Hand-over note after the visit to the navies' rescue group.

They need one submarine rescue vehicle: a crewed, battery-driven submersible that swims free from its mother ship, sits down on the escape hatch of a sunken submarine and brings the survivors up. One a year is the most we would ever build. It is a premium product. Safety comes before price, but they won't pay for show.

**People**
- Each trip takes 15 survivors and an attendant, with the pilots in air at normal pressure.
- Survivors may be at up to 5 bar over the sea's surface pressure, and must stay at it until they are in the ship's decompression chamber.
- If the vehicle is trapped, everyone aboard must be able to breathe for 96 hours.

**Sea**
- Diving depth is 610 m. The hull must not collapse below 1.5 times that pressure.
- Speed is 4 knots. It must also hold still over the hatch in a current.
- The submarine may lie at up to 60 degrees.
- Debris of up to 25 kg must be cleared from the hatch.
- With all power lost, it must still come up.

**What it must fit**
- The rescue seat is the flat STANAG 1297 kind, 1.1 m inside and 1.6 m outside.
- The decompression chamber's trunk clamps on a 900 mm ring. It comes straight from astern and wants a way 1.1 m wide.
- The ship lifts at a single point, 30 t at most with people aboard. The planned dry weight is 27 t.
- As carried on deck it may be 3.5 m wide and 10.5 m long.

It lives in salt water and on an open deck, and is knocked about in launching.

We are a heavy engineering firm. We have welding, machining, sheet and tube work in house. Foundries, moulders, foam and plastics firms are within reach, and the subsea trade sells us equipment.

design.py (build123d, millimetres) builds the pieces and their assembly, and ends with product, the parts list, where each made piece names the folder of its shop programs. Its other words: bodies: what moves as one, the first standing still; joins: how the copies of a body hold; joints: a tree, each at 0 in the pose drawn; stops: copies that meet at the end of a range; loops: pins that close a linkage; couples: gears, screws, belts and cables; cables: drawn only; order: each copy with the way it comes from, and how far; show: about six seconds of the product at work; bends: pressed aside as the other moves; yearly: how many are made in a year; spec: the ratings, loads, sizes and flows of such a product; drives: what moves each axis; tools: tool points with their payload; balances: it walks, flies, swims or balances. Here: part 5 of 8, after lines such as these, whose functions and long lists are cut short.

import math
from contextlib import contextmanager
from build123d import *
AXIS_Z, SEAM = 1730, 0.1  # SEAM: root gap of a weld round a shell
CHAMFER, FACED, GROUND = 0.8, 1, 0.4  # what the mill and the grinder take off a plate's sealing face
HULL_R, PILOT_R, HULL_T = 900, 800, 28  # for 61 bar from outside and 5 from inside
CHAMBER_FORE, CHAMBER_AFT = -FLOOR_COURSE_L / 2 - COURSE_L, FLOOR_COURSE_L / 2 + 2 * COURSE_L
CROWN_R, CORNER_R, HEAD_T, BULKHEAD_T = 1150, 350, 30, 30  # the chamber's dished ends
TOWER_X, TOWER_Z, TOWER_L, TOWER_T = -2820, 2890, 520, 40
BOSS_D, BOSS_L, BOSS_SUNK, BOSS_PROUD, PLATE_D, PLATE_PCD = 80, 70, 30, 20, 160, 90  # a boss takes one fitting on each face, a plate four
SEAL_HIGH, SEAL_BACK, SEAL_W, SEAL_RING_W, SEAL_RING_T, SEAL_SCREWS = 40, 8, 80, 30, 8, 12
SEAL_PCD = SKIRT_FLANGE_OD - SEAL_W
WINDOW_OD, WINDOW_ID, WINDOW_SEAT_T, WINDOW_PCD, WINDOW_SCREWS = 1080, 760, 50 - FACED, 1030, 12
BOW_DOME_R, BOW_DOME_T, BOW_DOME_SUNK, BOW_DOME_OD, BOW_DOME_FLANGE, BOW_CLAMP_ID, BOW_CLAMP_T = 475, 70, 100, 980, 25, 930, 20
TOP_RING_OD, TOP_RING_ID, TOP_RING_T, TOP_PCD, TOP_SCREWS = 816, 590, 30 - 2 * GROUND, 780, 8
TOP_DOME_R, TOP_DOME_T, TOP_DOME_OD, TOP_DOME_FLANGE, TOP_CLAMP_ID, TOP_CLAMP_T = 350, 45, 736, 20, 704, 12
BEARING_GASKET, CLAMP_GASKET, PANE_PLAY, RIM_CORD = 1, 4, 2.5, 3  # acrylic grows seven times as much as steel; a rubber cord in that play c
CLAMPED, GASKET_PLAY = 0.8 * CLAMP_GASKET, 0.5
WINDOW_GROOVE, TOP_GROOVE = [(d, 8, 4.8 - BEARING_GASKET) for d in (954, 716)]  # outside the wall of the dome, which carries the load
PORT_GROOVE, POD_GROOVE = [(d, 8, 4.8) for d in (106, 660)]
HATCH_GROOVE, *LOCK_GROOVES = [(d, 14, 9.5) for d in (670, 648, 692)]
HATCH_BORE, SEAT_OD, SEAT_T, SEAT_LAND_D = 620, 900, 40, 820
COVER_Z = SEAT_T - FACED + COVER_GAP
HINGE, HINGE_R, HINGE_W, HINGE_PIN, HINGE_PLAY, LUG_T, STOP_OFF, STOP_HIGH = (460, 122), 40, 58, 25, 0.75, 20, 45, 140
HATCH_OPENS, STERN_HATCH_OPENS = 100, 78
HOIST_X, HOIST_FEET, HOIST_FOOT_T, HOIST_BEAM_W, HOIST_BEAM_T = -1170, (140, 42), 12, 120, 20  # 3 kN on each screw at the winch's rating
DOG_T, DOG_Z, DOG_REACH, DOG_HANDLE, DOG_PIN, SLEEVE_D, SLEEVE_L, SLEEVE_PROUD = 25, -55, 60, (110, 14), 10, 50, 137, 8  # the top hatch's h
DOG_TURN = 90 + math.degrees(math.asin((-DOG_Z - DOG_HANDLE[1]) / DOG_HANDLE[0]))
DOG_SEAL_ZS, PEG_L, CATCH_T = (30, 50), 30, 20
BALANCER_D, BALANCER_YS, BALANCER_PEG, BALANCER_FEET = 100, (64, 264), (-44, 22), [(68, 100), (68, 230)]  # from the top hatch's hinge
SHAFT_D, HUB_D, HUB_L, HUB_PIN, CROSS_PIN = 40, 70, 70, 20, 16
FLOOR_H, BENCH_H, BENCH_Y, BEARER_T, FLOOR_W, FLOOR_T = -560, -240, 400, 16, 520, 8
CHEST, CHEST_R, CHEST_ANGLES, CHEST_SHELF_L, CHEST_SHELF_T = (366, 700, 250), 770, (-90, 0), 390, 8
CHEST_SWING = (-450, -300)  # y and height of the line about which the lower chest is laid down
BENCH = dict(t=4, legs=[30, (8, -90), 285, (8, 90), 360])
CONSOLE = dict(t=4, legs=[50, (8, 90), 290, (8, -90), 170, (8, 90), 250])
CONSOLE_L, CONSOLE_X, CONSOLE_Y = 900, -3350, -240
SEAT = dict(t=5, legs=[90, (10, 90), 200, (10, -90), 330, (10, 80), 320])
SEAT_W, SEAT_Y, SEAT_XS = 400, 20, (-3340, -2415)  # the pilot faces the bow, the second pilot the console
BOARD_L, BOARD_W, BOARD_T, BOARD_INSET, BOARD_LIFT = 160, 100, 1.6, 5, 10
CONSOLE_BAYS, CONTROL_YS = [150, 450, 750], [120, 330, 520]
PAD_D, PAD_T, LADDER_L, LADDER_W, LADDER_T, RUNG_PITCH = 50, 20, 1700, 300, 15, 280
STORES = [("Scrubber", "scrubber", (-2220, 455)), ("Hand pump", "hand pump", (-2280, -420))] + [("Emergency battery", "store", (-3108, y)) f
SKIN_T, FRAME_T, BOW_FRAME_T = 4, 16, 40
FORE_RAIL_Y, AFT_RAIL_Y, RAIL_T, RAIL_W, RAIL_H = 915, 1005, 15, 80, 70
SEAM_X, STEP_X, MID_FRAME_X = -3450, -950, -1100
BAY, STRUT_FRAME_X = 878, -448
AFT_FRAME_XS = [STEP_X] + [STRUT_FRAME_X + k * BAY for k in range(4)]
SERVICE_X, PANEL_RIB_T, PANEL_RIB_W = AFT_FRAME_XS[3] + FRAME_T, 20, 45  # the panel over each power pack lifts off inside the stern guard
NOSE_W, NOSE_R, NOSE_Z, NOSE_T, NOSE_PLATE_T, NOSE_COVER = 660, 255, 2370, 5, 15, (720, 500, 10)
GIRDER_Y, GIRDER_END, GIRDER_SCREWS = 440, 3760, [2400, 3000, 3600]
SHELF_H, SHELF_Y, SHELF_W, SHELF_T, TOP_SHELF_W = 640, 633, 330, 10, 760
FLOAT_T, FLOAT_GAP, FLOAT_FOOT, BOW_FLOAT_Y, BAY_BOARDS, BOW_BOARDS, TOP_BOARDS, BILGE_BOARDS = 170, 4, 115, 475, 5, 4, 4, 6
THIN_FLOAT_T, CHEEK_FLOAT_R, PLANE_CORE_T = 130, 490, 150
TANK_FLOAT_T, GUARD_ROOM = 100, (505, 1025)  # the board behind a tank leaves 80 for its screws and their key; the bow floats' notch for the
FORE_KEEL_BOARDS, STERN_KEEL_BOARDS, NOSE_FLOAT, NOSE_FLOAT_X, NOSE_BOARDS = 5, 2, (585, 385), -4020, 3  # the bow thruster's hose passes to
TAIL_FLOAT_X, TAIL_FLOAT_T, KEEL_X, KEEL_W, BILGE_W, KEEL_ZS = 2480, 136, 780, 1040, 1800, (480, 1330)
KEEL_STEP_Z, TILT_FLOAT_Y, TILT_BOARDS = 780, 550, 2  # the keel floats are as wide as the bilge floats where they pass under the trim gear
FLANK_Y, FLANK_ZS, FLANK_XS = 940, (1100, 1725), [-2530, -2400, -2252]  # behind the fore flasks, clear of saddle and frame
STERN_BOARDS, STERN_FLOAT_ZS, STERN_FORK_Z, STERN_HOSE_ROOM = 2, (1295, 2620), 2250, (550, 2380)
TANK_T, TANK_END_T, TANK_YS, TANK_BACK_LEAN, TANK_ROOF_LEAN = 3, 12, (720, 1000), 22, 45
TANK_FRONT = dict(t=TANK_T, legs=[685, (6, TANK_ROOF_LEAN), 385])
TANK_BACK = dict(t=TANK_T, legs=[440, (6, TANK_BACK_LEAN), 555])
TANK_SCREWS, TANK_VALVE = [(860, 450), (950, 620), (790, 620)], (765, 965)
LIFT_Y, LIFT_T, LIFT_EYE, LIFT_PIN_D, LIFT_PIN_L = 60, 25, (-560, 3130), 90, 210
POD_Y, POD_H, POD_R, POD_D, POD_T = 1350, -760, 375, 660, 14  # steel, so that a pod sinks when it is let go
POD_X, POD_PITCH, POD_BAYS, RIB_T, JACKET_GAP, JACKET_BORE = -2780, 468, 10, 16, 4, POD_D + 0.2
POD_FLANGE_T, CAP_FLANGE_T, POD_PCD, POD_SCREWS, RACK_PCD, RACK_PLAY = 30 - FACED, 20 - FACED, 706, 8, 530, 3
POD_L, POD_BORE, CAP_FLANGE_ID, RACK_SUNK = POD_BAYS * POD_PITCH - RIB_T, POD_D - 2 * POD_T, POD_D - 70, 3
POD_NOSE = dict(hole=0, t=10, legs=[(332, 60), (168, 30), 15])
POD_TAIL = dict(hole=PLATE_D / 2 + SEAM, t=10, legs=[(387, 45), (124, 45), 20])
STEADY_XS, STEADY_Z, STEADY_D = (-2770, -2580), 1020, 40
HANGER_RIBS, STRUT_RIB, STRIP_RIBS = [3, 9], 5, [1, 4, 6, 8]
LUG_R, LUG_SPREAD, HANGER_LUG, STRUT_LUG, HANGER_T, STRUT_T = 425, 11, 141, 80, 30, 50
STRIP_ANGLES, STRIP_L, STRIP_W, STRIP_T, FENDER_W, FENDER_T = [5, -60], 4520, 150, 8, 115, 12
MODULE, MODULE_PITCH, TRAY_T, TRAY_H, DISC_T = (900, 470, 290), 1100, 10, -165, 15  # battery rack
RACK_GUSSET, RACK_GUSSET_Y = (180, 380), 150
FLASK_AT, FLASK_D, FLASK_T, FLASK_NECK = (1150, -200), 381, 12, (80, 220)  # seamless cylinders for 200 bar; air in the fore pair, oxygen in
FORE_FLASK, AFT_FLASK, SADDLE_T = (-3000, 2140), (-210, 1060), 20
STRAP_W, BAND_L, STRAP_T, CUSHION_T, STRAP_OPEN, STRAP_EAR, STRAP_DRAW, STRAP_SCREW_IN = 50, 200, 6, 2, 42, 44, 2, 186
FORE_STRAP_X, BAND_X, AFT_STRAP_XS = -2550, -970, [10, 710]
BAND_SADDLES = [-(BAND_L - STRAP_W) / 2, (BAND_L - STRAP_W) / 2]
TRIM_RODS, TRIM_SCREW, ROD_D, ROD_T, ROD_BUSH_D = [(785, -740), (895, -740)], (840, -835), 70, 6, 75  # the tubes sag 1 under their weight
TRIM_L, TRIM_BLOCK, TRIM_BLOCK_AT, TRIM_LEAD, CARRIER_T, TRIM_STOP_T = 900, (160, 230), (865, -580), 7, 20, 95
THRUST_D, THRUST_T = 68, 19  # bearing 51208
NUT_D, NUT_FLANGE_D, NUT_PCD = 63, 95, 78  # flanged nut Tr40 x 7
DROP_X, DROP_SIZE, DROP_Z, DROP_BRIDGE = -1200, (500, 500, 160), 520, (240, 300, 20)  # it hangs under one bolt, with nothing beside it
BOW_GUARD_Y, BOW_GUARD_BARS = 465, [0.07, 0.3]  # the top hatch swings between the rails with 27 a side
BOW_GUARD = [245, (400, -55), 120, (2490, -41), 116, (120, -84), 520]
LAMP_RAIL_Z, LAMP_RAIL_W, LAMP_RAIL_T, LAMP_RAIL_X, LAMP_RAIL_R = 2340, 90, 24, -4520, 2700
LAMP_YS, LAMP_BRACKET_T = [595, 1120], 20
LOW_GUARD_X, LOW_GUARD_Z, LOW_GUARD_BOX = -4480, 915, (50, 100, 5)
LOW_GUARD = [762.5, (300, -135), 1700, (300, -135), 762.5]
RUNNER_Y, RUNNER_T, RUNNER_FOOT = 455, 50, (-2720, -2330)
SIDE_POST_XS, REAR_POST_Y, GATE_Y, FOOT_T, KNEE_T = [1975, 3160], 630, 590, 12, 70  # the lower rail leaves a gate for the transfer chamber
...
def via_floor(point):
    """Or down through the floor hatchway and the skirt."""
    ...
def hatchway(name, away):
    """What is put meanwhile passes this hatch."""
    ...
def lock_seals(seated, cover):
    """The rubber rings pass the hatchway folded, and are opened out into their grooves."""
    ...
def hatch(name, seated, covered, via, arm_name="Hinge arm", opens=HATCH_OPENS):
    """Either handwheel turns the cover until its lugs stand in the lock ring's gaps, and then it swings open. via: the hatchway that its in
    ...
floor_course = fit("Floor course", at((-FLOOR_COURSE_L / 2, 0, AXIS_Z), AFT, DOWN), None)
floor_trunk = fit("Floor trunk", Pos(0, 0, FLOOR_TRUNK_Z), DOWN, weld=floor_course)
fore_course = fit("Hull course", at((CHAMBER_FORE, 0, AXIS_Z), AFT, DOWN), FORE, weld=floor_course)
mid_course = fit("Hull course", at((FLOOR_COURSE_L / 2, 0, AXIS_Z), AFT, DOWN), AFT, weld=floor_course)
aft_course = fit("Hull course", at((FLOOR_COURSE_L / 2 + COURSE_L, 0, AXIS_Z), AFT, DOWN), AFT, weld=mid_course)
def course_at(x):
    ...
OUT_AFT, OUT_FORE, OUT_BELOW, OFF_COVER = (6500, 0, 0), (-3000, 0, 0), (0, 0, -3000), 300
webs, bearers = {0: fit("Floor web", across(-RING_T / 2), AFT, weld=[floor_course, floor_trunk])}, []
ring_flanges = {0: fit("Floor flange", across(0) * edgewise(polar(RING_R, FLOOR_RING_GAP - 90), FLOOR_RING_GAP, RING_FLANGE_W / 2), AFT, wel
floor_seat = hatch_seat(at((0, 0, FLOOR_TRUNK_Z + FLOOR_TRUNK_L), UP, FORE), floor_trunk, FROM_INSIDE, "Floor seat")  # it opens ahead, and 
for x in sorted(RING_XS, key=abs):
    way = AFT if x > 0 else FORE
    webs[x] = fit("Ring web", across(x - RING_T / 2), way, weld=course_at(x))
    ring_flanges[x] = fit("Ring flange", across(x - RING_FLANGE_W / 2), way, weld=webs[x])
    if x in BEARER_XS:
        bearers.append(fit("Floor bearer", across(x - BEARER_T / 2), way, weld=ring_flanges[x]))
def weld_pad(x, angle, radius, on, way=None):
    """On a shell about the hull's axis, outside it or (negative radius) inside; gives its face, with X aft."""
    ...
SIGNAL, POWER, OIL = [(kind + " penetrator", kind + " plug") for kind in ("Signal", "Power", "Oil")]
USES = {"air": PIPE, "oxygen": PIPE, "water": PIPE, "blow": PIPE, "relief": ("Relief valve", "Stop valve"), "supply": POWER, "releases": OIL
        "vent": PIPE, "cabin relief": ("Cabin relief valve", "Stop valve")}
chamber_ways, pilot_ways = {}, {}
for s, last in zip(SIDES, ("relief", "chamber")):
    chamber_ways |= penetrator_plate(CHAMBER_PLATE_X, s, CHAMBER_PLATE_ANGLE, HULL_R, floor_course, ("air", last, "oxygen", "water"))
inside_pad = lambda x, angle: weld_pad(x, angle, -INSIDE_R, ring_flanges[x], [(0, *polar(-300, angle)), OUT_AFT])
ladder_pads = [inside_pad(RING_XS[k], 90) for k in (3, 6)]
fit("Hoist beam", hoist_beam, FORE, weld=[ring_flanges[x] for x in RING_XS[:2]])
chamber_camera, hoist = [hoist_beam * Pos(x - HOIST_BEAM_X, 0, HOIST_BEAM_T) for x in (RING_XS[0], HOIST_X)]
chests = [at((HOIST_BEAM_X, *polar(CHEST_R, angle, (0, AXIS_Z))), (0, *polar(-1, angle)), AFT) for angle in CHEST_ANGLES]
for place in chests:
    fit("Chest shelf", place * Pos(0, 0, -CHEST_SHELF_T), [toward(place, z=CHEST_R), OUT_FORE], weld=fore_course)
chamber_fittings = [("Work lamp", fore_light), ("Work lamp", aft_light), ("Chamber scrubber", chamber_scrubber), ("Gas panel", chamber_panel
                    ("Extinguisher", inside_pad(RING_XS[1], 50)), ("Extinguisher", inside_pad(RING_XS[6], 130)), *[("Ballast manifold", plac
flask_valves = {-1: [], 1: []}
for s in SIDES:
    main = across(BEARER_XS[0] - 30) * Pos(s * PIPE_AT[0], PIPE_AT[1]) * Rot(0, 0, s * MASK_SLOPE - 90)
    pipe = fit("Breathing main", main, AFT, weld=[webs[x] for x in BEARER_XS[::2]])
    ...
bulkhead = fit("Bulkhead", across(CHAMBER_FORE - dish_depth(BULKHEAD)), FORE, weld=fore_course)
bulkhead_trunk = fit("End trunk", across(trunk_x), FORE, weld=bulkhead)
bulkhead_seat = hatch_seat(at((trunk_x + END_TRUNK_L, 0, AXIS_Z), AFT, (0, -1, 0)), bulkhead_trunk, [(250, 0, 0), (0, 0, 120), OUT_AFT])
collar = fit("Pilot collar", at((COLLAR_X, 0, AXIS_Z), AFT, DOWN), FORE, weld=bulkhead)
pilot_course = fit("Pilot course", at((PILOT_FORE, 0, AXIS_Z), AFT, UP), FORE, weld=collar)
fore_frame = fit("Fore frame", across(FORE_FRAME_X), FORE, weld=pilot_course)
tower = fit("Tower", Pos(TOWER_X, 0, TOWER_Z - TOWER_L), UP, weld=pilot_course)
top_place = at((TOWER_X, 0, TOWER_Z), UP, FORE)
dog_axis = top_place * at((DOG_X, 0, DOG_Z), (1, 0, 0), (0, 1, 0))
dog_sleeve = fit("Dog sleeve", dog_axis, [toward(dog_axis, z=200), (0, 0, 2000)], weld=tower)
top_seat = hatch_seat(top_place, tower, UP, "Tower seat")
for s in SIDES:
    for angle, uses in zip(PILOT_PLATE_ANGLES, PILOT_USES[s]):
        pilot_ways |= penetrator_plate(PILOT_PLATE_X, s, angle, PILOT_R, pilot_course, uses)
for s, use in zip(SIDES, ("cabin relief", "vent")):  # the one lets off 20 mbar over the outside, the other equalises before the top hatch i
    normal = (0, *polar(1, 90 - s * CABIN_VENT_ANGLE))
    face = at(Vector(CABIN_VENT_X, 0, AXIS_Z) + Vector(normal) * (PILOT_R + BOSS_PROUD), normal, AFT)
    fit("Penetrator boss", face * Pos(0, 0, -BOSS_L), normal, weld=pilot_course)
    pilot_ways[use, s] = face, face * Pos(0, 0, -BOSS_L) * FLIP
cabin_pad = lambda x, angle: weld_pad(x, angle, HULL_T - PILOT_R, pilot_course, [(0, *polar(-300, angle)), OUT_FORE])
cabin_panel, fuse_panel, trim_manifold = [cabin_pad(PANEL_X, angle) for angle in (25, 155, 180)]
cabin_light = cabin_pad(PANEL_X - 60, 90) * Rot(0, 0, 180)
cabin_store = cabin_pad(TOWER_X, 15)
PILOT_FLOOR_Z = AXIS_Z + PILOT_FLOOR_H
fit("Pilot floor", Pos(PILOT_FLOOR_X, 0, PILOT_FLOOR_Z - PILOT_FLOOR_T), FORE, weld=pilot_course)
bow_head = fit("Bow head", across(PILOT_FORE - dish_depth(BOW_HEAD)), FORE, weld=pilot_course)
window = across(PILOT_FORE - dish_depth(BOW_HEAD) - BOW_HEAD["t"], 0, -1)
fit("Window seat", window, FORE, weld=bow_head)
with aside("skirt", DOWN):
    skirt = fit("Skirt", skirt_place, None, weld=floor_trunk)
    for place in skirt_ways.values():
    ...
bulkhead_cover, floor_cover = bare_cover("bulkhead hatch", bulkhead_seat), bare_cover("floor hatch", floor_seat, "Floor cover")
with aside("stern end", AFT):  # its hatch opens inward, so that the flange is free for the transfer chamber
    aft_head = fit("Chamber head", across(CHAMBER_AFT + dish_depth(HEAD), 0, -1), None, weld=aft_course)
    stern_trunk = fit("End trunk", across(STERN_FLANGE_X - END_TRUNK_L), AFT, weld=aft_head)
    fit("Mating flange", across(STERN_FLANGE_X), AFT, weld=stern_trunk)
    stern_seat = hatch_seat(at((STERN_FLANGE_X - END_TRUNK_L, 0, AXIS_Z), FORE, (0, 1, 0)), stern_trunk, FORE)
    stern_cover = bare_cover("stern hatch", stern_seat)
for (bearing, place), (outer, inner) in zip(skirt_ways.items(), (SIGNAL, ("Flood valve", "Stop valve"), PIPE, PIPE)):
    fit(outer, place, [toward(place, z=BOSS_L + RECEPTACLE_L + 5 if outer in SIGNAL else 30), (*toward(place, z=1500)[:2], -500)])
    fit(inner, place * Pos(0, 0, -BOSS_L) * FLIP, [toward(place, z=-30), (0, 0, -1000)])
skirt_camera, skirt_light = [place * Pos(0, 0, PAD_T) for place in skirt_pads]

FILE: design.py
# Frames, shelves, lift plates and hangers
bow_frame = fit("Bow frame", across(BOW_FRAME_X), FORE, weld=bow_head)
put([copy("Bow eye", across(SEAM_X + 3, FRAME_T, s), weld=bow_frame) for s in SIDES], UP)
mid_frame = fit("Mid frame", across(MID_FRAME_X), UP, weld=fore_course)
aft_frames = [fit("Aft frame", across(x), UP, weld=course_at(x)) for x in AFT_FRAME_XS]
fit("Step float", across(MID_FRAME_X + FRAME_T), UP, glue=mid_frame)
BAY_XS = [x + FRAME_T + SHELF_L / 2 for x in AFT_FRAME_XS[2:4]]
TOP_SHELF_Z, SHELF_Z = AXIS_Z + HULL_R + 5 + SHELF_T, AXIS_Z + SHELF_H + SHELF_T
for k, name in enumerate(("Valve shelf", "Drive shelf")):
    fit(name, Pos(BAY_XS[k], 0, TOP_SHELF_Z - SHELF_T), UP, weld=aft_frames[2 + k:4 + k])
for s in SIDES:
    fit("Side shelf", Pos(BAY_XS[1], s * (SHELF_Y + SHELF_W / 2), SHELF_Z - SHELF_T), UP, weld=aft_frames[3:])
    fit("Panel rib", across(SERVICE_X, PANEL_RIB_T, s), UP, weld=aft_frames[3])
lift_plates = [fit("Lift plate", along(LIFT_Y, LIFT_T, s), UP, weld=[fore_course, floor_course]) for s in SIDES]
bottom_fittings = [("Anode", weld_pad(x, -90 + s * angle, HULL_R, course_at(x))) for x, angle in ((-1200, 30), (1000, 42)) for s in SIDES]
port_light, bottom_camera, starboard_light = [weld_pad(-835, angle, HULL_R, fore_course) for angle in (-104, -90, -76)]  # they look at the skirt and the seat
bottom_fittings += [("Work lamp", port_light), ("Fixed camera", bottom_camera), ("Work lamp", starboard_light)]
drop_hangers = [fit("Drop hanger", across(x), DOWN, weld=course_at(x)) for x in (DROP_X - DROP_BRIDGE[0] / 2, DROP_X + DROP_BRIDGE[0] / 2 - RIB_T)]
fit("Drop bridge", Pos(DROP_X, 0, DROP_Z + DROP_SIZE[2]), DOWN, weld=drop_hangers)
gussets = [fit("Girder gusset", across(CHAMBER_AFT - 2 * FRAME_T, FRAME_T, s), UP, weld=aft_course) for s in SIDES]
girders = [fit("Tail girder", along(GIRDER_Y, FRAME_T, s), UP, weld=[corner, aft_frames[-1]]) for s, corner in zip(SIDES, gussets)]
bridge = Pos(STERN_THRUSTER[0], 0, GIRDER_Z - NOSE_PLATE_T)
fit("Thruster bridge", bridge, AFT, weld=girders)


def trim_gear(s):
    side, section = SIDES[s] + " trim", lambda x, t=0: across(x, t, s)
    line = lambda x, point, z=AFT, xdir=UP: at((x, s * point[0], AXIS_Z + point[1]), z, xdir)
    middle, fore, aft = HANGER_XS[0] + HANGER_T + TRIM_SPAN / 2, *HANGER_XS
    ends = [middle - TRIM_L / 2 - CARRIER_T, middle + TRIM_L / 2]
    hangers = [fit("Pod hanger", section(fore, HANGER_T), (0, s, -0.6), weld=course_at(fore))]
    fit("Plain bush", line(fore + HANGER_T - 20, TRIM_SCREW), AFT, press=hangers[0])
    end_stops = [fit("Trim stop", line(fore + HANGER_T, TRIM_RODS[0]), AFT, weld=hangers[0])]
    with aside(side, AFT):
        weight = fit("Trim block", line(middle - TRIM_L / 2, TRIM_BLOCK_AT, AFT, (0, 1, 0)), None, side)
        carriers = [fit("Trim carrier", section(x, CARRIER_T), way, side, weld=weight) for x, way in zip(ends, (FORE, AFT))]
        for x, way, carrier in zip(ends, (FORE, AFT), carriers):
            put([copy("Rod bush", line(x, rod), side, press=carrier) for rod in TRIM_RODS], way)
        nut_place = line(ends[0], TRIM_SCREW, FORE, (0, 1, 0))
        pair = unit(FORE, ("Lead nut", nut_place, side), ("Lead screw", line(fore + 1, TRIM_SCREW), side + " screw"))
        screws(6, 25, nut_place, circle_of(NUT_PCD, 2), 12, side)
        races = [unit(toward(seat, z=-1), ("Thrust housing ring", seat), ("Thrust shaft ring", seat * Pos(0, 0, THRUST_T / 2), side + " screw"))
                 for seat in (line(fore + HANGER_T, TRIM_SCREW), line(aft, TRIM_SCREW, FORE))]
        rods = [copy("Trim rod", line(fore, rod), weld=hangers[0]) for rod in TRIM_RODS]
        put(rods, AFT)
    with aside(side + " hanger", AFT):
        hangers.append(fit("Pod hanger", section(aft, HANGER_T), None, weld=[course_at(aft), *rods]))
        fit("Plain bush", line(aft, TRIM_SCREW), FORE, press=hangers[1])
        end_stops.append(fit("Trim stop", line(aft - TRIM_STOP_T, TRIM_RODS[0]), FORE, weld=hangers[1]))
    for (fixed, turning), hanger in zip(races, hangers):  # with retaining compound
        joins.extend([[fixed, hanger, "glue"], [turning, pair[1], "glue"]])
    face = line(fore, TRIM_SCREW, FORE)
    motor = unit([(-130, 0, 0), (0, 0, -3000)], ("Hydraulic motor", face), ("Hydraulic motor shaft", face, side + " screw"))
    screws(8, 45, line(fore + HANGER_T, TRIM_SCREW, AFT, (0, 1, 0)), MOTOR_HOLES[::2], 0)
    joints.append({"name": side, "type": "slide", "on": "hull", "moves": side, "at": spot(nut_place), "axis": AFT, "range": [-TRIM_TRAVEL, TRIM_TRAVEL], "holds_by": pair})
    stops.extend({"joint": side, "at": way * TRIM_TRAVEL, "between": pair} for way, *pair in zip((-1, 1), carriers, end_stops))
    hinge(side + " screw", "hull", face, AFT)
    couples.append({"follows": side + " screw", "drive": side, "ratio": -360 / TRIM_LEAD, "between": pair[::-1], "unit": True})
    drive(side, motor, 10000, 14000, 90)  # 32 and 45 N m on a screw of 35 % efficiency


def flasks(s):
    """Nothing is welded to a flask: it comes off sideways with its straps, to be tested and cleaned."""
    out, line = (0, s, 0), lambda x, z=AFT: at((x, s * FLASK_AT[0], AXIS_Z + FLASK_AT[1]), z)
    strap, band = ("Flask strap", STRAP_W, [0]), ("Flask band", BAND_L, BAND_SADDLES)
    for name, foot, length, straps in (("Fore flask", line(FORE_FLASK[0]), FORE_FLASK[1], {FORE_STRAP_X: strap, BAND_X: band}),
                                       ("Aft flask", line(sum(AFT_FLASK), FORE), AFT_FLASK[1], dict.fromkeys(AFT_STRAP_XS, strap))):
        xs = [x + off for x, (_, _, offsets) in straps.items() for off in offsets]
        for x in xs:
            piece, course = ("Pilot saddle", pilot_course) if x < COLLAR_X else ("Flask saddle", course_at(x))
            fit(piece, across(x - SADDLE_T / 2, SADDLE_T, s), out, weld=course)
        with aside(f"{SIDES[s]} {name.lower()}", out):
            flask = fit(name, foot, None)
            flask_valves[s].append(foot * Pos(0, 0, length + FLASK_NECK[1]))
            fit("Flask valve", flask_valves[s][-1], toward(foot, z=1))
            for way, (x, (piece, width, offsets)) in zip((FORE, AFT), straps.items()):
                cushions = [fit("Strap cushion", line(x + off - STRAP_W / 2), way, glue=flask) for off in offsets]
                fit(piece, at((x + s * width / 2, s * (FLASK_AT[0] - STRAP_CENTRE[0]), AXIS_Z + FLASK_AT[1] - STRAP_CENTRE[1]), UP, out), way, clamp=cushions)
        for k in SIDES:
            ears = at((0, s * (FLASK_AT[0] - STRAP_SCREW_IN), AXIS_Z + FLASK_AT[1]), (0, 0, k), AFT)
            screws(10, 25, ears, [(x, 0) for x in xs], STRAP_T - STRAP_CENTRE[1])


def actuator(name, holes, screw, place, body, turned_by=0):
    """It is screwed to a plate that lies under place, and its shaft points through it."""
    pair = unit(toward(place, z=1), (name + " case", place), (name + " shaft", place * Rot(0, 0, turned_by), body))
    screws(screw, 30, place, holes, ACTUATOR_FLANGE)
    return pair


def side_mount(s, name, point, y, frames, bush):
    mount = fit(name, along(y, MOUNT_T, s, *point), None, weld=frames)
    fit(bush, at((point[0], s * y, point[1]), (0, s, 0)), (0, s, 0), press=mount)


def side_actuator(s, name, point, y, frames, bush, kind, body, turned_by=0):
    with aside(body + " mount", (0, s, 0)):
        side_mount(s, name, point, y, frames, bush)
        return actuator(*kind, at((point[0], s * y, point[1]), (0, -s, 0), AFT), body, turned_by)


stern_plates, pump_decks, runners, lamp_brackets, tilters, planers, step_boards = {}, {}, [], {}, {}, {}, {}
for s, side in SIDES.items():
    trim_gear(s)
    flasks(s)
    fit("Pod strut", across(STRUT_FRAME_X - STRUT_T, STRUT_T, s), (0, s, 0), weld=aft_frames[1])
    fit("Fore side rail", along(FORE_RAIL_Y, RAIL_T, s, sum(FORE_RAIL) / 2, AXIS_Z + RAIL_H), [(0, s * 20, 0), (0, s * 300, 300), (0, s * 1000, 0)], weld=[fore_frame, mid_frame])
    fit("Aft side rail", along(AFT_RAIL_Y, RAIL_T, s, sum(AFT_RAIL) / 2, AXIS_Z + RAIL_H), AFT, weld=aft_frames)
    step_boards[s] = fit("Top float", across(STEP_X + FRAME_T, FLOAT_T, s), (0, s, 0), glue=aft_frames[0])
    tilters[s] = side_actuator(s, "Tilt mount", TILT_AT, TILT_MOUNT_Y, aft_frames[:2], "Plain bush", ("Actuator", ACTUATOR_HOLES, 10), side + " tilt", -s * TILT_POSE[s])
    plane_frames = [bow_frame, fit("Plane frame", across(PLANE_FRAME_X, FRAME_T, s), (0, s, 0), weld=pilot_course)]
    planers[s] = side_actuator(s, "Plane mount", PLANE_AT, PLANE_MOUNT_Y, plane_frames, "Stock bush", ("Plane actuator", PLANE_ACTUATOR_HOLES, 12), side + " plane")
    with aside(side + " plane bearer", (0, s, 0)):
        side_mount(s, "Plane mount", PLANE_AT, PLANE_BEARER_Y, plane_frames, "Stock bush")
    stern_plates[s] = fit("Stern plate", along(STERN_PLATE_Y, STERN_PLATE_T, s), AFT, weld=aft_head)
    pump_decks[s] = fit("Pump deck", Pos(0, 0, PUMP_DECK_Z) if s > 0 else Pos(0, 0, PUMP_DECK_Z + SHELF_T) * FLIP, (0, s, 0), weld=aft_course)
    corner = fit("Runner gusset", across(RUNNER_FOOT[0], FRAME_T, s), DOWN, weld=pilot_course)
    runners.append(fit("Guard runner", along(RUNNER_Y, RUNNER_T, s), DOWN, weld=[bow_frame, corner]))
    put([copy("Pod steady", at((x, s * (RUNNER_Y + RUNNER_T), STEADY_Z), (0, s, 0)), weld=runners[-1]) for x in STEADY_XS], (0, s, 0))
    lamp_brackets[s] = fit("Lamp bracket", across(LAMP_BRACKET_X, LAMP_BRACKET_T, s), (0, s, 0), weld=bow_head)

# Bow guards
guard_line = walk(LOW_GUARD, (0, 0), 225)
(front, first), (_, last) = guard_line[2][0][0], guard_line[2][1][0]

lower_guard = fit("Lower guard", Pos(LOW_GUARD_X - front, -(first + last) / 2, LOW_GUARD_Z) * Rot(0, 0, 225), DOWN, weld=runners)
fit("Arm base", Pos(*ARM_AT, ARM_BASE_Z), DOWN, weld=[lower_guard, runners[1]])
sensor_box = at((SENSOR_BOX_X, -RUNNER_Y - RUNNER_T / 2, LOW_GUARD_Z + (LOW_GUARD_BOX[1] + SENSOR_BOX_W) / 2), AFT, (0, 1, 0))
fit("Sensor box", sensor_box, FORE, weld=runners[0])
lamp_rails = []
for s in SIDES:
    lamp_rails.append(fit("Lamp rail", at((LAMP_RAIL_X, 0, LAMP_RAIL_Z - LAMP_RAIL_W / 2), (0, 0, -s), (0, s, 0)), FORE, weld=[lamp_brackets[s], *lamp_rails]))
sonar_bracket = at((LAMP_RAIL_X - LAMP_RAIL_T / 2, 0, LAMP_RAIL_Z - LAMP_RAIL_W), UP, FORE)
fit("Sonar bracket", sonar_bracket, FORE, weld=lamp_rails)
with aside("bow guard", UP):
    rail_at = lambda s: at((lamp_rail_x(BOW_GUARD_Y), s * BOW_GUARD_Y, LAMP_RAIL_Z), (0, -1, 0), UP)
    rail = fit("Bow guard rail", rail_at(1), None, weld=[lamp_rails[1], fore_frame])
    bow = walk(BOW_GUARD, cuts=lambda radius, angle: 100)
    stations = [bow[3][round(100 * share)] for share in BOW_GUARD_BARS] + [(polar(90, bow[4][0][1], bow[4][0][0]), bow[4][0][1])]
    bars = [fit("Guard bar", rail_at(1) * Pos(*point) * Rot(0, 0, heading), (0, -1, 0), weld=rail) for point, heading in stations]
    fit("Bow guard rail", rail_at(-1), (0, -1, 0), weld=[lamp_rails[0], fore_frame, *bars])

# Nothing more is welded to the hull, and it is painted. Still empty, its covers on their seals and its other openings blanked, it is tested under water:
# 77 bar from outside and 7.5 from inside
for seated, (cover, _) in ((bulkhead_seat, bulkhead_cover), (floor_seat, floor_cover), (stern_seat, stern_cover)):
    lock_seals(seated, cover)

# Only then is the chamber fitted out, through its hatches. The chests go up through the skirt on end
to_axis = lambda place, out, clear=30: [toward(place, z=clear), (0, -spot(place, z=clear)[1], AXIS_Z + 100 - spot(place, z=clear)[2]), out]
with hatchway("floor hatch", (0, 0, 1020)):
    hatch("bulkhead hatch", bulkhead_seat, bulkhead_cover, via_floor)
    hatch("stern hatch", stern_seat, stern_cover, via_floor, "Stern hinge arm", STERN_HATCH_OPENS)
    for place, angle in zip(chests, CHEST_ANGLES):
        swing = Pos(0, CHEST_SWING[0], AXIS_Z + CHEST_SWING[1])
        on_end, turn = swing * Rot(-angle, 0, 0) * swing.inverse() * place, {"turn": {"at": spot(swing), "axis": AFT, "angle": -angle}}
        put([copy("Absorbent chest", place)], via_floor(spot(on_end, z=CHEST[2] / 2)), **(turn if angle else {}))
        for foot in feet("chest"):
            screws(10, 20, place, [foot], 10, then=[toward(place, z=CHEST[2]), *via_floor(spot(place, *foot, CHEST[2]))])
    for name, place in (("Hatch hoist", hoist), ("Fixed camera", chamber_camera)):
        fit(name, place, [toward(place, z=30), *via_floor(spot(place, z=150))])
    screws(12, 30, hoist, HOIST_HOLES, HOIST_FOOT_T, then=via_floor(spot(hoist)))
with hatchway("stern hatch", (-4250, 0, 60)):
    hatch("floor hatch", floor_seat, floor_cover, via_stern)
    for name, xs in (("Fore floor", BEARER_XS[:2]), ("Aft floor", BEARER_XS[2:])):
        fit(name, Pos((xs[0] + xs[-1]) / 2, 0, AXIS_Z + FLOOR_H), [(0, 0, -FLOOR_H), OUT_AFT])
        screws(8, 20, Pos(0, 0, AXIS_Z + FLOOR_H), [(x, s * FLOOR_SCREW_Y) for x in xs for s in SIDES], FLOOR_T, then=[(0, 0, 490), OUT_AFT])
    for s, side in SIDES.items():
        place = at((BEARER_XS[-1] + 30 if s > 0 else BEARER_XS[0] - 30, s * (BENCH_Y + BENCH["t"]), AXIS_Z + BENCH_H - 38), (0, -s, 0), UP)
        with aside(side + " bench", [(0, 0, 73), (0, -s * 552, 0), OUT_AFT]):
            bench = fit("Bench", place, None)
            for k in range(8):
                fit("Back cushion", place * on_fold(BENCH, 4, 200, (k + 0.5) * BENCH_L / 8).location, (0, -s, 0), glue=bench)
        screws(8, 16, Pos(0, 0, AXIS_Z + BENCH_H), [(x, s * BENCH_SCREW_Y) for x in BEARER_XS], BENCH["t"], then=[(0, -s * BENCH_SCREW_Y, 210), OUT_AFT])
    for (use, _), (outer, place) in chamber_ways.items():
        fit(USES.get(use, SIGNAL)[0], outer, toward(outer, z=1))
        fit(USES.get(use, SIGNAL)[1], place, to_axis(place, OUT_AFT, 120))
    for name, place in chamber_fittings:
        fit(name, place, to_axis(place, OUT_AFT))
    ladder_place = ladder_pads[0] * Pos(LADDER_EYES[1][0], 0)
    fit("Ladder", ladder_place, to_axis(ladder_place, OUT_AFT))
    screws(12, 35, ladder_place, LADDER_EYES, LADDER_T, then=to_axis(ladder_place, OUT_AFT))

# The pilots' compartment is fitted out through the bow window. Belts and gauges are left off
for (use, _), (outer, place) in sorted(pilot_ways.items(), key=lambda way: -round(way[1][1].position.X)):
    fit(USES.get(use, SIGNAL)[0], outer, toward(outer, z=1))
    fit(USES.get(use, SIGNAL)[1], place, [toward(place, z=30), (-100, 0, 0), toward(place, z=90), to_axis(place, OUT_FORE, 120)[1], OUT_FORE])
for name, place in (("Gas panel", cabin_panel), ("Fuse panel", fuse_panel), ("Ballast manifold", trim_manifold), ("Work lamp", cabin_light), ("Absorbent case", cabin_store)):
    fit(name, place, to_axis(place, OUT_FORE))


def stow(name, kind, where):
    back, middle = (-150 * (where[0] > TOWER_X), 0, 2), (0, -where[1], 0)
    mount_unit(name, kind, Pos(*where, PILOT_FLOOR_Z), [back, (0, -where[1], 280), OUT_FORE], 8, [(0, 0, 550), back, middle, OUT_FORE])


def seat_of(k, **more):
    place = Pos(0, 0, PILOT_FLOOR_Z) * SEATS[k]
    with aside(f"seat {k + 1}", [(0, -SEAT_Y, 245), OUT_FORE], **more):
        frame = fit("Pilot seat", place, None)
        for leg, way in ((4, UP), (6, toward(place, x=-1))):
            fit("Back cushion", place * on_fold(SEAT, leg, 170, SEAT_W / 2).location, way, glue=frame)
    screws(8, 16, place, SEAT_FEET, SEAT["t"], then=[toward(place, x=-60), (0, 0, 700), OUT_FORE])


for store in STORES[:2]:
    stow(*store)
console = at((CONSOLE_X, CONSOLE_Y, PILOT_FLOOR_Z), UP, (0, -1, 0))
on_console = lambda *where: console * on_fold(CONSOLE, *where).location
with aside("console", [(0, 366, 244), OUT_FORE]):
    fit("Console", console, None)
    for y in CONSOLE_BAYS:
        back = on_console(2, 150, y, -1)
        put([copy("Standoff", back * Pos(*hole)) for hole in BOARD_HOLES], (0, -1, 0), travel=300)
        fit("Valve driver board", back * Pos(0, 0, BOARD_LIFT), (0, -1, 0))
        screws(3, 6, back, BOARD_HOLES, BOARD_LIFT + BOARD_T)
    for name, y in zip(("Joystick", "Joystick", "Stop button"), CONTROL_YS):
        fit(name, on_console(4, 60, y), UP)
        put([copy("Panel nut", on_console(4, 60, y, -1))], DOWN, travel=45)
    for y in CONSOLE_BAYS:
        fit("Monitor", on_console(6, 140, y), UP)
        screws(5, 12, on_console(6, 140, y, -1), [(0, -50), (0, 50)], 0)
screws(8, 16, Pos(0, 0, PILOT_FLOOR_Z), CONSOLE_FEET, CONSOLE["t"], then=[(0, 0, 450), OUT_FORE])
seat_of(1, turn={"at": (SEAT_XS[1] - 50, SEAT_Y + 150, PILOT_FLOOR_Z), "axis": UP, "angle": 90})
for store in STORES[2:]:
    stow(*store)
seat_of(0)

# Top hatch, windows and skirt seal
_, seat, _, lugs, stop, _ = top_seat
top_seal = fit("Hatch seal", top_place * Pos(0, 0, SEAT_T - FACED - HATCH_GROOVE[2]), UP, glue=seat)


def glaze(name, dome_name, face, sizes, flange, way, body="hull", clamp_way=None):
    """Gives the face that the clamp ring lies on."""
    o_ring(name + " seal", sizes, face * Pos(0, 0, BEARING_GASKET / 2), way, body)
    for piece, z in ((name + " bearing gasket", 0), (name + " spacer", 0), (dome_name, BEARING_GASKET)):
        fit(piece, face * Pos(0, 0, z), way, body)
    fit(name + " centring ring", face * Pos(0, 0, BEARING_GASKET + flange / 2), clamp_way or way, body, press=[dome_name + "-1", name + " spacer-1"])
    for piece, z in ((name + " clamp gasket", 0), (name + " clamp", CLAMPED)):
        fit(piece, face * Pos(0, 0, BEARING_GASKET + flange + z), clamp_way or way, body)
    return face * Pos(0, 0, BEARING_GASKET + flange + CLAMPED)


with aside("top hatch", [(0, 0, STOP_HIGH + 5), (-100, 0, 0), (0, 0, 2000)]):
    top_ring = fit("Top ring", top_place * Pos(0, 0, COVER_Z), None, "top hatch")
    knuckle = fit("Top knuckle", top_place * on_edge(HINGE_W / 2), FORE, "top hatch", weld=top_ring)
    catch = top_place * at((CATCH_X, 0, DOG_Z + DOG_REACH), (1, 0, 0), (0, 1, 0))
    fit("Top catch", catch, DOWN, "top hatch", weld=top_ring)
    peg = fit("Dog screw", catch * FLIP, AFT, "top hatch")
    screws(12, 60, glaze("Top", "Top dome", top_place * Pos(0, 0, COVER_Z + TOP_RING_T), TOP_GROOVE, TOP_DOME_FLANGE, UP, "top hatch"), TOP_HOLES, TOP_CLAMP_T, "top hatch")
fit(f"Pin {HINGE_PIN}x100", top_place * at((HINGE[0], -50, HINGE[1]), (0, 1, 0)), [toward(top_place, y=120)], press=lugs)
hang_hatch("top hatch", top_place, stop, knuckle, {"top dog": DOG_TURN}, ["Top dog-1", peg])
bends.append([top_seal, top_ring])
balancer = top_place * Pos(HINGE[0], 0, HINGE[1])
_, crank = unit([toward(top_place, y=70), (0, 0, 80), (-300, 0, 2000)], ("Balancer case", balancer), ("Balancer crank", balancer, "top hatch"))
joins.append([crank, knuckle, "glue"])  # its peg slides in with retaining compound, against fretting
screws(8, 25, balancer, BALANCER_FEET, SEAT_T - HINGE[1] + 10)
spindle = dog_axis * Rot(0, 0, 90)
with aside("top dog", [toward(dog_axis, z=200), (0, 0, -900), OUT_FORE], turn={"at": spot(dog_axis), "axis": toward(dog_axis, z=1), "angle": DOG_TURN}):
    fit("Dog spindle", spindle, None, "top dog")
    dog_seals = [fit("Dog seal", spindle * Pos(0, 0, z), AFT, "top dog") for z in DOG_SEAL_ZS[::-1]]
    dog = fit("Top dog", dog_axis * Pos(0, 0, DOG_PIN_ZS[1] - DOG_T / 2), FORE, "top dog")
    cross_pin(spindle, DOG_PIN_ZS[1], 50, "top dog", dog, d=DOG_PIN)
handle = fit("Dog handle", dog_axis * Pos(0, 0, DOG_PIN_ZS[0] - DOG_T / 2), [(60, 0, 0), (0, 0, 2000)], "top dog")
cross_pin(spindle, DOG_PIN_ZS[0], 50, "top dog", handle, [(60, 0, 0), (0, 0, 2000)], DOG_PIN)
hinge("top dog", "hull", dog_axis, toward(dog_axis, z=1), [0, DOG_TURN], holds_by=[dog_seals[0], dog_sleeve])
stops.extend({"joint": "top dog", "at": turn, "between": pair} for turn, pair in ((0, [dog, peg]), (DOG_TURN, [handle, seat])))
bow_ways = [(-90, 0, 0), (-300, 0, -45), (-2000, 0, 0)], [(-330, 0, 0), (0, 0, -45), (-2000, 0, 0)]
screws(16, 80, glaze("Window", "Bow dome", window * Pos(0, 0, WINDOW_SEAT_T), WINDOW_GROOVE, BOW_DOME_FLANGE, bow_ways[0], clamp_way=bow_ways[1]), WINDOW_HOLES, BOW_CLAMP_T)
for name, place in (("Fixed camera", skirt_camera), ("Work lamp", skirt_light)):
    fit(name, place, [toward(place, z=30), (0, 0, -1000)])
for name, place in bottom_fittings:
    fit(name, place, [toward(place, z=30), (-60, 0, -1000)])
fit("Skirt seal", Pos(), DOWN)
fit("Seal ring", Pos(0, 0, SEAL_HIGH - SEAL_BACK - SEAL_RING_T), DOWN)
screws(10, 30, Pos(0, 0, SEAL_HIGH - SEAL_BACK - SEAL_RING_T) * FLIP, circle_of(SEAL_PCD, SEAL_SCREWS), 0)
fit("Drop weight", Pos(DROP_X, 0, DROP_Z), DOWN)
fit("Release bolt", Pos(DROP_X, 0, DROP_Z + DROP_SIZE[2] + DROP_BRIDGE[2]), [(0, 0, 47), (0, -2000, 0)])

# Floats and machinery under the fairings. The floats are bonded to frames and hull


def glue_up(name, x, count, way, on, s=1, t=FLOAT_T):
    """Boards from x aft, or ahead if count is negative."""
    for k in range(abs(count)):
        on = fit(name, across(x + (k if count > 0 else -k - 1) * t, t, s), way, glue=on)
    return on


def ballast_tank(s):
    bay = across(STRUT_FRAME_X + FRAME_T, SHELF_L, s)
    with aside(SIDES[s] + " tank", (0, s, 0)):
        front = fit("Tank front", bay * on_line(TANK_FRONT, TANK_FRONT_LINE, TANK_END_T + TANK_L), None)
        back = fit("Tank back", bay * on_line(TANK_BACK, TANK_BACK_LINE, TANK_END_T + TANK_L), (0, -s, 0), weld=front)
        for name, x, way in (("Tank valve end", STRUT_FRAME_X + FRAME_T, FORE), ("Tank end", AFT_FRAME_XS[2] - TANK_END_T, AFT)):
            fit(name, across(x, TANK_END_T, s), way, weld=[front, back])
    for x, k in ((STRUT_FRAME_X, -1), (AFT_FRAME_XS[2] + FRAME_T, 1)):
        screws(8, 25, across(x, 0, k), [(k * s * y, h) for y, h in TANK_SCREWS], 0)
    valve = at((STRUT_FRAME_X + FRAME_T, s * TANK_VALVE[0], AXIS_Z + TANK_VALVE[1]), FORE, UP)
    fit("Tank valve", valve, [(-45, 0, 0), (0, 0, 2000)])
    return valve


glue_up("Fore float", MID_FRAME_X, -BAY_BOARDS, UP, mid_frame)
STERN_FLOAT_X = CHAMBER_AFT + end_rise(HEAD_T, GATE_Y) + FLOAT_GAP
arch = glue_up("Stern float", STERN_FLOAT_X, STERN_BOARDS, AFT, list(stern_plates.values()))
glue_up("Short stern float", STERN_FLOAT_X + STERN_BOARDS * FLOAT_T, 1, AFT, arch)
for s in SIDES:
    fit("Tower float", at((TOWER_X, 0, AXIS_Z + PILOT_R + FLOAT_GAP + (s < 0) * FLOAT_T), (0, 0, s), AFT), (0, s, 0), glue=fore_frame)
    for x in FLANK_XS:
        glue_up("Flank float", x, 1, DOWN, pilot_course, s, THIN_FLOAT_T)
    glue_up("Tilt float", STEP_X + FRAME_T + FLOAT_T, TILT_BOARDS, UP, step_boards[s], s, THIN_FLOAT_T)
glue_up("Keel float", DROP_X - DROP_SIZE[0] / 2 - 20, -FORE_KEEL_BOARDS, DOWN, fore_course)
glue_up("Keel float", KEEL_X, BAY_BOARDS, DOWN, mid_course)
last_board = glue_up("Bilge float", KEEL_X + BAY_BOARDS * FLOAT_T, BILGE_BOARDS, DOWN, aft_course)
glue_up("Keel float", KEEL_X + (BAY_BOARDS + BILGE_BOARDS) * FLOAT_T, STERN_KEEL_BOARDS, DOWN, last_board)
tank_valves = {}
for s in SIDES:
    glue_up("Bow float", FORE_FRAME_X, -BOW_BOARDS, (0, s, 0), fore_frame, s)
    glue_up("Brow float", BOW_FRAME_X + BOW_FRAME_T, 3, UP, bow_frame, s, THIN_FLOAT_T)
    glue_up("Top float", AFT_FRAME_XS[2], -TOP_BOARDS, (0, s, 0), aft_frames[2], s)
    tank_valves[s] = ballast_tank(s)
    board = glue_up("Shoulder float", AFT_FRAME_XS[3], 1 - BAY_BOARDS, (0, s, 0), aft_frames[3], s)
    glue_up("Thin shoulder float", AFT_FRAME_XS[3] - (BAY_BOARDS - 1) * FLOAT_T, -1, (0, s, 0), board, s, TANK_FLOAT_T)
    glue_up("Side float", AFT_FRAME_XS[3] + FRAME_T, BAY_BOARDS, (0, s, 0), aft_frames[3], s)
for x in VALVE_XS:
    mount_unit("Valve pack", "valves", Pos(BAY_XS[0] + x, 0, TOP_SHELF_Z))
for s, y in zip(SIDES, DRIVE_YS):
    mount_unit("Drive pod", "drive", Pos(BAY_XS[1], y, TOP_SHELF_Z))
    mount_unit("Sea pump", "pump", Pos(PUMP_AT[0], s * PUMP_AT[1], PUMP_DECK_Z + SHELF_T), (0, s, 0.1))
pod_plugs = {}

def battery_pod(s):
    """It hangs on six bolts that let it go; then it sinks, and its plugs pull apart. The rack slides out aft once the tail cap and the screws under the nose cap are off."""
    side, y, z = SIDES[s] + " pod", s * POD_Y, AXIS_Z + POD_H
    line = lambda x, way=AFT: at((x, y, z), way, (0, way[0], 0))
    section = lambda x, t: across(x, t, s) * Pos(POD_Y, POD_H)
    fore, aft = rib_x(0) + RIB_T / 2, rib_x(POD_BAYS) - RIB_T / 2
    start = fore - POD_FLANGE_T + RACK_SUNK
    with aside(side, DOWN):
        pod = fit("Pod tube", line(fore), None)
        for k in range(1, POD_BAYS):
            lug = HANGER_LUG if k in HANGER_RIBS else STRUT_LUG if k == STRUT_RIB else 0
            fit("Hanger rib" if lug else "Pod rib", section(rib_x(k) - RIB_T / 2, RIB_T) * Rot(0, 0, lug), AFT, weld=pod)
        ends = [(line(fore, FORE), FORE, "Pod nose", POD_NOSE), (line(aft), AFT, "Pod tail", POD_TAIL)]
        flanges = [fit("Pod flange", end, way, weld=pod) for end, way, _, _ in ends]
        fit("Rack stop", line(start), FORE, weld=flanges[0])
        with aside(side + " rack", AFT):
            middle = start + 2 * DISC_T + TRAY_L / 2
            tray = fit("Battery tray", Pos(middle, y, z + TRAY_H - TRAY_T), None)
            for k in (-1, 1):
                x = middle + k * TRAY_L / 2
                disc = fit("Rack end", line(x - DISC_T * (k < 0)), (k, 0, 0), weld=tray)
                for off in (-RACK_GUSSET_Y, RACK_GUSSET_Y):
                    fit("Rack gusset", at((x, y + off - k * TRAY_T / 2, z + TRAY_H), (0, k, 0), (-k, 0, 0)), UP, weld=[tray, disc])
            for x in MODULE_XS:
                fit("Battery module", Pos(middle + x, y, z + TRAY_H), UP)
                screws(10, 20, Pos(middle + x, y, z + TRAY_H), MODULE_FEET, 10)
        put([copy("End washer", line(start, FORE) * Pos(*hole)) for hole in RACK_HOLES], FORE)
        screws(8, 30, line(start, FORE), RACK_HOLES, END_WASHER_T)
        for end, way, name, dish in ends:
            face = POD_FLANGE_T + CAP_FLANGE_T
            with aside(f"{side} {name[4:]}", way):
                flange = fit("Cap flange", end * Pos(0, 0, face) * FLIP, None)
                crown = end * Pos(0, 0, face + dish_depth(dish))
                cap = fit(name, crown * FLIP, way, weld=flange)
                if dish["hole"]:
                    fit("Penetrator plate", crown * Pos(0, 0, -BOSS_SUNK), way, weld=cap)
                    pod_plugs[s] = [crown * Pos(*hole, BOSS_L - BOSS_SUNK) for hole in PLATE_HOLES]
                    for fitted, place in zip(("Power connector", "Power connector", "Connector", "Relief valve"), pod_plugs[s]):
                        fit(fitted, place, way)
                o_ring("Pod seal", POD_GROOVE, end * Pos(0, 0, POD_FLANGE_T) * FLIP, toward(end, z=-1))
            screws(12, 50, end, POD_HOLES, face)
        for way, turn in ((UP, 0), (DOWN, 180)):
            put([copy("Pod jacket", line(rib_x(k) + RIB_T / 2 + JACKET_GAP) * Rot(0, 0, turn), glue=pod) for k in range(POD_BAYS)], way, travel=600)
        for angle in STRIP_ANGLES:
            out = (0, s * polar(1, angle)[0], polar(1, angle)[1])
            strip = at((STRIP_X, y + POD_R * out[1], z + POD_R * out[2]), out, AFT)
            rail = fit("Fender rail", strip, out)
            screws(8, 20, strip, STRIP_HOLES, STRIP_T)
            fit("Fender", strip * Pos(0, 0, STRIP_T), out, glue=rail)
    for k in HANGER_RIBS + [STRUT_RIB]:
        bolts = lug_bolts(STRUT_LUG if k == STRUT_RIB else HANGER_LUG)
        put([copy("Release bolt", at((rib_x(k) + RIB_T / 2, s * a, AXIS_Z + b), AFT)) for a, b in bolts], [(780 if k == HANGER_RIBS[0] else 55, 0, 0), (0, 0, 420), (0, s * 1500, 0)])


def thruster_drive(name, duct, body):
    out, prop = toward(duct, z=1), name + " propeller"
    face = duct * Pos(0, 0, DUCT["web"] / 2)
    motor = unit(out, ("Hydraulic motor", face, body), ("Hydraulic motor shaft", face, prop))
    screws(8, 40, duct * FLIP, MOTOR_HOLES, DUCT["web"] / 2, body)
    fit("Thruster propeller", face * Pos(0, 0, -MOTOR_SHAFT_L), toward(duct, z=-1), prop)
    z = MOTOR_SHAFT_L + 12
    for piece, t in (("End washer", END_WASHER_T), ("Lock washer", LOCK_WASHER_T)):
        fit(piece, face * FLIP * Pos(0, 0, z), toward(duct, z=-1), prop)
        z += t
    screws(8, 30, face * FLIP, [(0, 0)], z, prop)
    hinge(prop, body, duct, out)
    drive(prop, motor, 32, 45, 4800, False)


def tunnel_duct(plate, way):
    """A duct that is screwed to a cross plate."""
    duct = plate * at((0, DUCT_PAD_Y, -DUCT_PAD), (0, 1, 0), (0, 0, 1))
    fit("Thruster duct", duct, way)
    screws(10, 30, plate, [(x, DUCT_PAD_Y) for x in DUCT_SCREWS], NOSE_PLATE_T)
    return duct


def propulsor(s):
    side, prop, out = SIDES[s] + " swivel", SIDES[s] + " main propeller", (0, s, 0)
    y = s * (STERN_PLATE_Y + STERN_PLATE_T)
    beams = []
    for z, open_to in zip(BEAM_ZS, (-1, 1)):
        place = at((SWIVEL_X - open_to * s * BEAM_W / 2, y, z + open_to * BEAM_DEEP), (open_to * s, 0, 0), (0, 0, -open_to))
        beams.append(fit("Swivel beam", place, out, weld=stern_plates[s]))
        fit("Beam end", along(abs(y) + BEAM_L, BEAM_T, s, SWIVEL_X, z + open_to * BEAM_DEEP / 2), out, weld=beams[-1])
    pivot = lambda z, way=UP: at((SWIVEL_X, s * SWIVEL_Y, z), way, AFT)
    fit("Plain bush", pivot(BEAM_ZS[0] - 20), [(0, 0, 40), (2000, 0, 0)], press=beams[0])
    fit("Pivot pin", pivot(SWIVEL_Z - YOKE_REACH - HUB_L + HUB_PIN - PIVOT_HOLE), DOWN, side)
    axis = at((SWIVEL_X, s * SWIVEL_Y, SWIVEL_Z), AFT, (0, 1, 0))
    on = lambda z: axis * Pos(0, 0, z)
    with aside(side, [(0, 0, 75), (2000, 0, 0)]):
        can = fit("Motor housing", axis, None, side)
        yoke = fit("Swivel yoke", on(-YOKE_T / 2), FORE, side, weld=can)
        hubs = [fit("Drive hub", pivot(SWIVEL_Z + k * (YOKE_REACH + HUB_L), (0, 0, -k)), (0, 0, k), side, weld=yoke) for k in (-1, 1)]
        stator = fit("Stator", on(STACK[0]), AFT, side, glue=can)
        for z, way in ((STACK[0] - SPACER_L, FORE), (sum(STACK), AFT)):
            fit("Stator spacer", on(z), way, side, glue=can)
        fit("Resolver stator", on(RESOLVER_AT), FORE, side, glue=can)
        caps = {}
        for name, end, way in (("Fore cap", on(CAN_FORE), FORE), ("Aft cap", on(CAN_AFT) * FLIP, AFT)):
            if way == AFT:
                with aside(prop + " shaft", AFT):
                    shaft = fit("Motor shaft", axis, None, prop)
                    rotor = fit("Rotor", on(STACK[0]), AFT, prop, glue=shaft)
                    fit("Resolver rotor", on(RESOLVER_AT), FORE, prop, glue=shaft)
                    outers = []
                    for z, side_way in ((CAN_FORE + CAP_T - BEARING[2], FORE), (CAN_AFT - CAP_T, AFT)):
                        inner, outer = unit(side_way, ("Bearing inner", on(z), prop), ("Bearing outer", on(z), side))
                        joins.append([inner, shaft, "press"])
                        outers.append(outer)
            with aside(f"{side} {name.lower()}", way):
                caps[name] = fit(name, end, None, side)
                fit("Cap seal", end * Pos(0, 0, 14.75), toward(end, z=1), side)
                if way == FORE:
                    fit("Bearing shim", end * Pos(0, 0, CAP_T - BEARING[2] - SHIM_T), AFT, side)
            if way == FORE:
                screws(8, 50, end * FLIP, CAN_HOLES, CAP_T, side)
                fit("Power connector", end * Pos(*polar(*CAN_PLUG), -CAP_T) * FLIP, FORE, side)
                fit("Compensator", end * Pos(0, 0, -CAP_T) * FLIP, FORE, side)
        joins.extend([outer, cap, "press"] for outer, cap in zip(outers, caps.values()))
        fit("Shaft seal", on(CAN_AFT + CAP_T - SHAFT_SEAL[2]), AFT, side, press=caps["Aft cap"])
        fit("Nozzle", on(CAN_AFT + CAP_T + NOZZLE["web"] / 2) * FLIP, AFT, side)
        screws(8, 80, on(CAN_AFT), CAN_HOLES, CAP_T + NOZZLE["web"], side)
        with aside(prop, AFT):
            hub = fit("Propeller hub", on(PROP_AT), None, prop)
            for k in range(PROP_BLADES):
                arm = on(PROP_AT + 55) * Rot(0, 0, (k + 0.5) * 360 / PROP_BLADES)
                fit("Propeller blade", arm * Rot(180 + s * BLADE_PITCH, 0, 0) * Pos(0, 0, -BLADE_T / 2), toward(arm, x=1), prop, weld=hub)
        cross_pin(axis, PROP_AT + PROP_PIN, 90, prop, hub, [(500, 0, 0)], PROP_PIN_D)
    face = pivot(BEAM_ZS[1] + BEAM_T)  # both beams are reamed in line after welding, and the actuator is bedded in chocking resin square to that line
    pair = unit(UP, ("Actuator case", face), ("Actuator shaft", face, side))
    screws(10, 25, face, ACTUATOR_HOLES, ACTUATOR_FLANGE)
    for k, hub in zip((-1, 1), hubs):
        cross_pin(pivot(SWIVEL_Z), k * (YOKE_REACH + HUB_L - HUB_PIN), 70, side, hub)
    hinge(side, "hull", face, UP, [-SWIVEL_RANGE, SWIVEL_RANGE], holds_by=pair)
    hinge(prop, side, axis, AFT)
    drive(side, pair, 900, 1100, 10)
    drive(prop, [stator, rotor], 240, 400, 6000, False)


def skin_screw(s, x, a, h, slope, length=20, lift=0):
    ny, nh = polar(1, slope)
    screws(8, length, at((x, s * a, AXIS_Z + h), (0, s * ny, nh), AFT), [(0, 0)], lift)


def side_thruster(s):
    side, out = SIDES[s] + " tilt", (0, s, 0)
    (ox, oz), y = polar(1, 90 - TILT_POSE[s]), TILT_MOUNT_Y + ACTUATOR_PIN - HUB_PIN
    hub_place = at((TILT_AT[0], s * y, TILT_AT[1]), out, (oz, 0, -ox))
    crank = at((TILT_AT[0], s * (y + HUB_L), TILT_AT[1]), out, (ox, 0, oz))
    duct = at(spot(crank, TILT_OFFSET, 0, CRANK_T + DUCT_PAD), (-oz, 0, ox), (0, -s, 0))
    with aside(side, out):
        hub = fit("Drive hub", hub_place, None, side)
        fit("Tilt crank", crank, out, side, weld=hub)
        fit("Thruster duct", duct, out, side)
        screws(10, 35, crank * FLIP, [(TILT_OFFSET + x, 0) for x in DUCT_SCREWS], 0, side)
        thruster_drive(SIDES[s] + " side", duct, side)
    cross_pin(hub_place * Rot(0, 0, 0 if s < 0 else 180), HUB_PIN, 70, side, hub)
    hinge(side, "hull", crank, (0, 1, 0), [-TILT_POSE[s], 90 - TILT_POSE[s]])
    drive(side, tilters[s], 900, 1100, 20)


def bow_plane(s):
    side, out = SIDES[s] + " plane", (0, s, 0)
    on = lambda y: at((PLANE_AT[0], s * y, PLANE_AT[1]), out, AFT)
    stock = fit("Plane stock", on(STOCK_Y), out, side)
    with aside(side, out):
        spar = fit("Plane spar", on(SPAR_Y), None, side)
        root = fit("Plane end", on(PLANE_ROOT), out, side, weld=spar)
        for k in (-1, 0, 1):
            fit("Plane core", on(PLANE_ROOT + PLANE_END_T + PLANE_SPAN / 2 + (k - 0.5) * PLANE_CORE_T), out, side, glue=spar)
        foil = fit("Plane skin", on(PLANE_ROOT + PLANE_END_T) * on_line(FOIL, foil_line(), PLANE_SPAN), out, side, weld=root)
        fit("Plane end", on(PLANE_ROOT + PLANE_END_T + PLANE_SPAN), out, side, weld=[foil, spar])
    cross_pin(on(PLANE_PIN_Y) * Rot(0, 0, 0 if s < 0 else 180), 0, SPAR_D, side, [spar, stock], d=PLANE_PIN_D)
    hinge(side, "hull", on(PLANE_ROOT), (0, 1, 0), [-PLANE_RANGE, PLANE_RANGE])
    drive(side, planers[s], 1400, 1700, 10)


thruster_drive("stern", tunnel_duct(bridge, AFT), "hull")
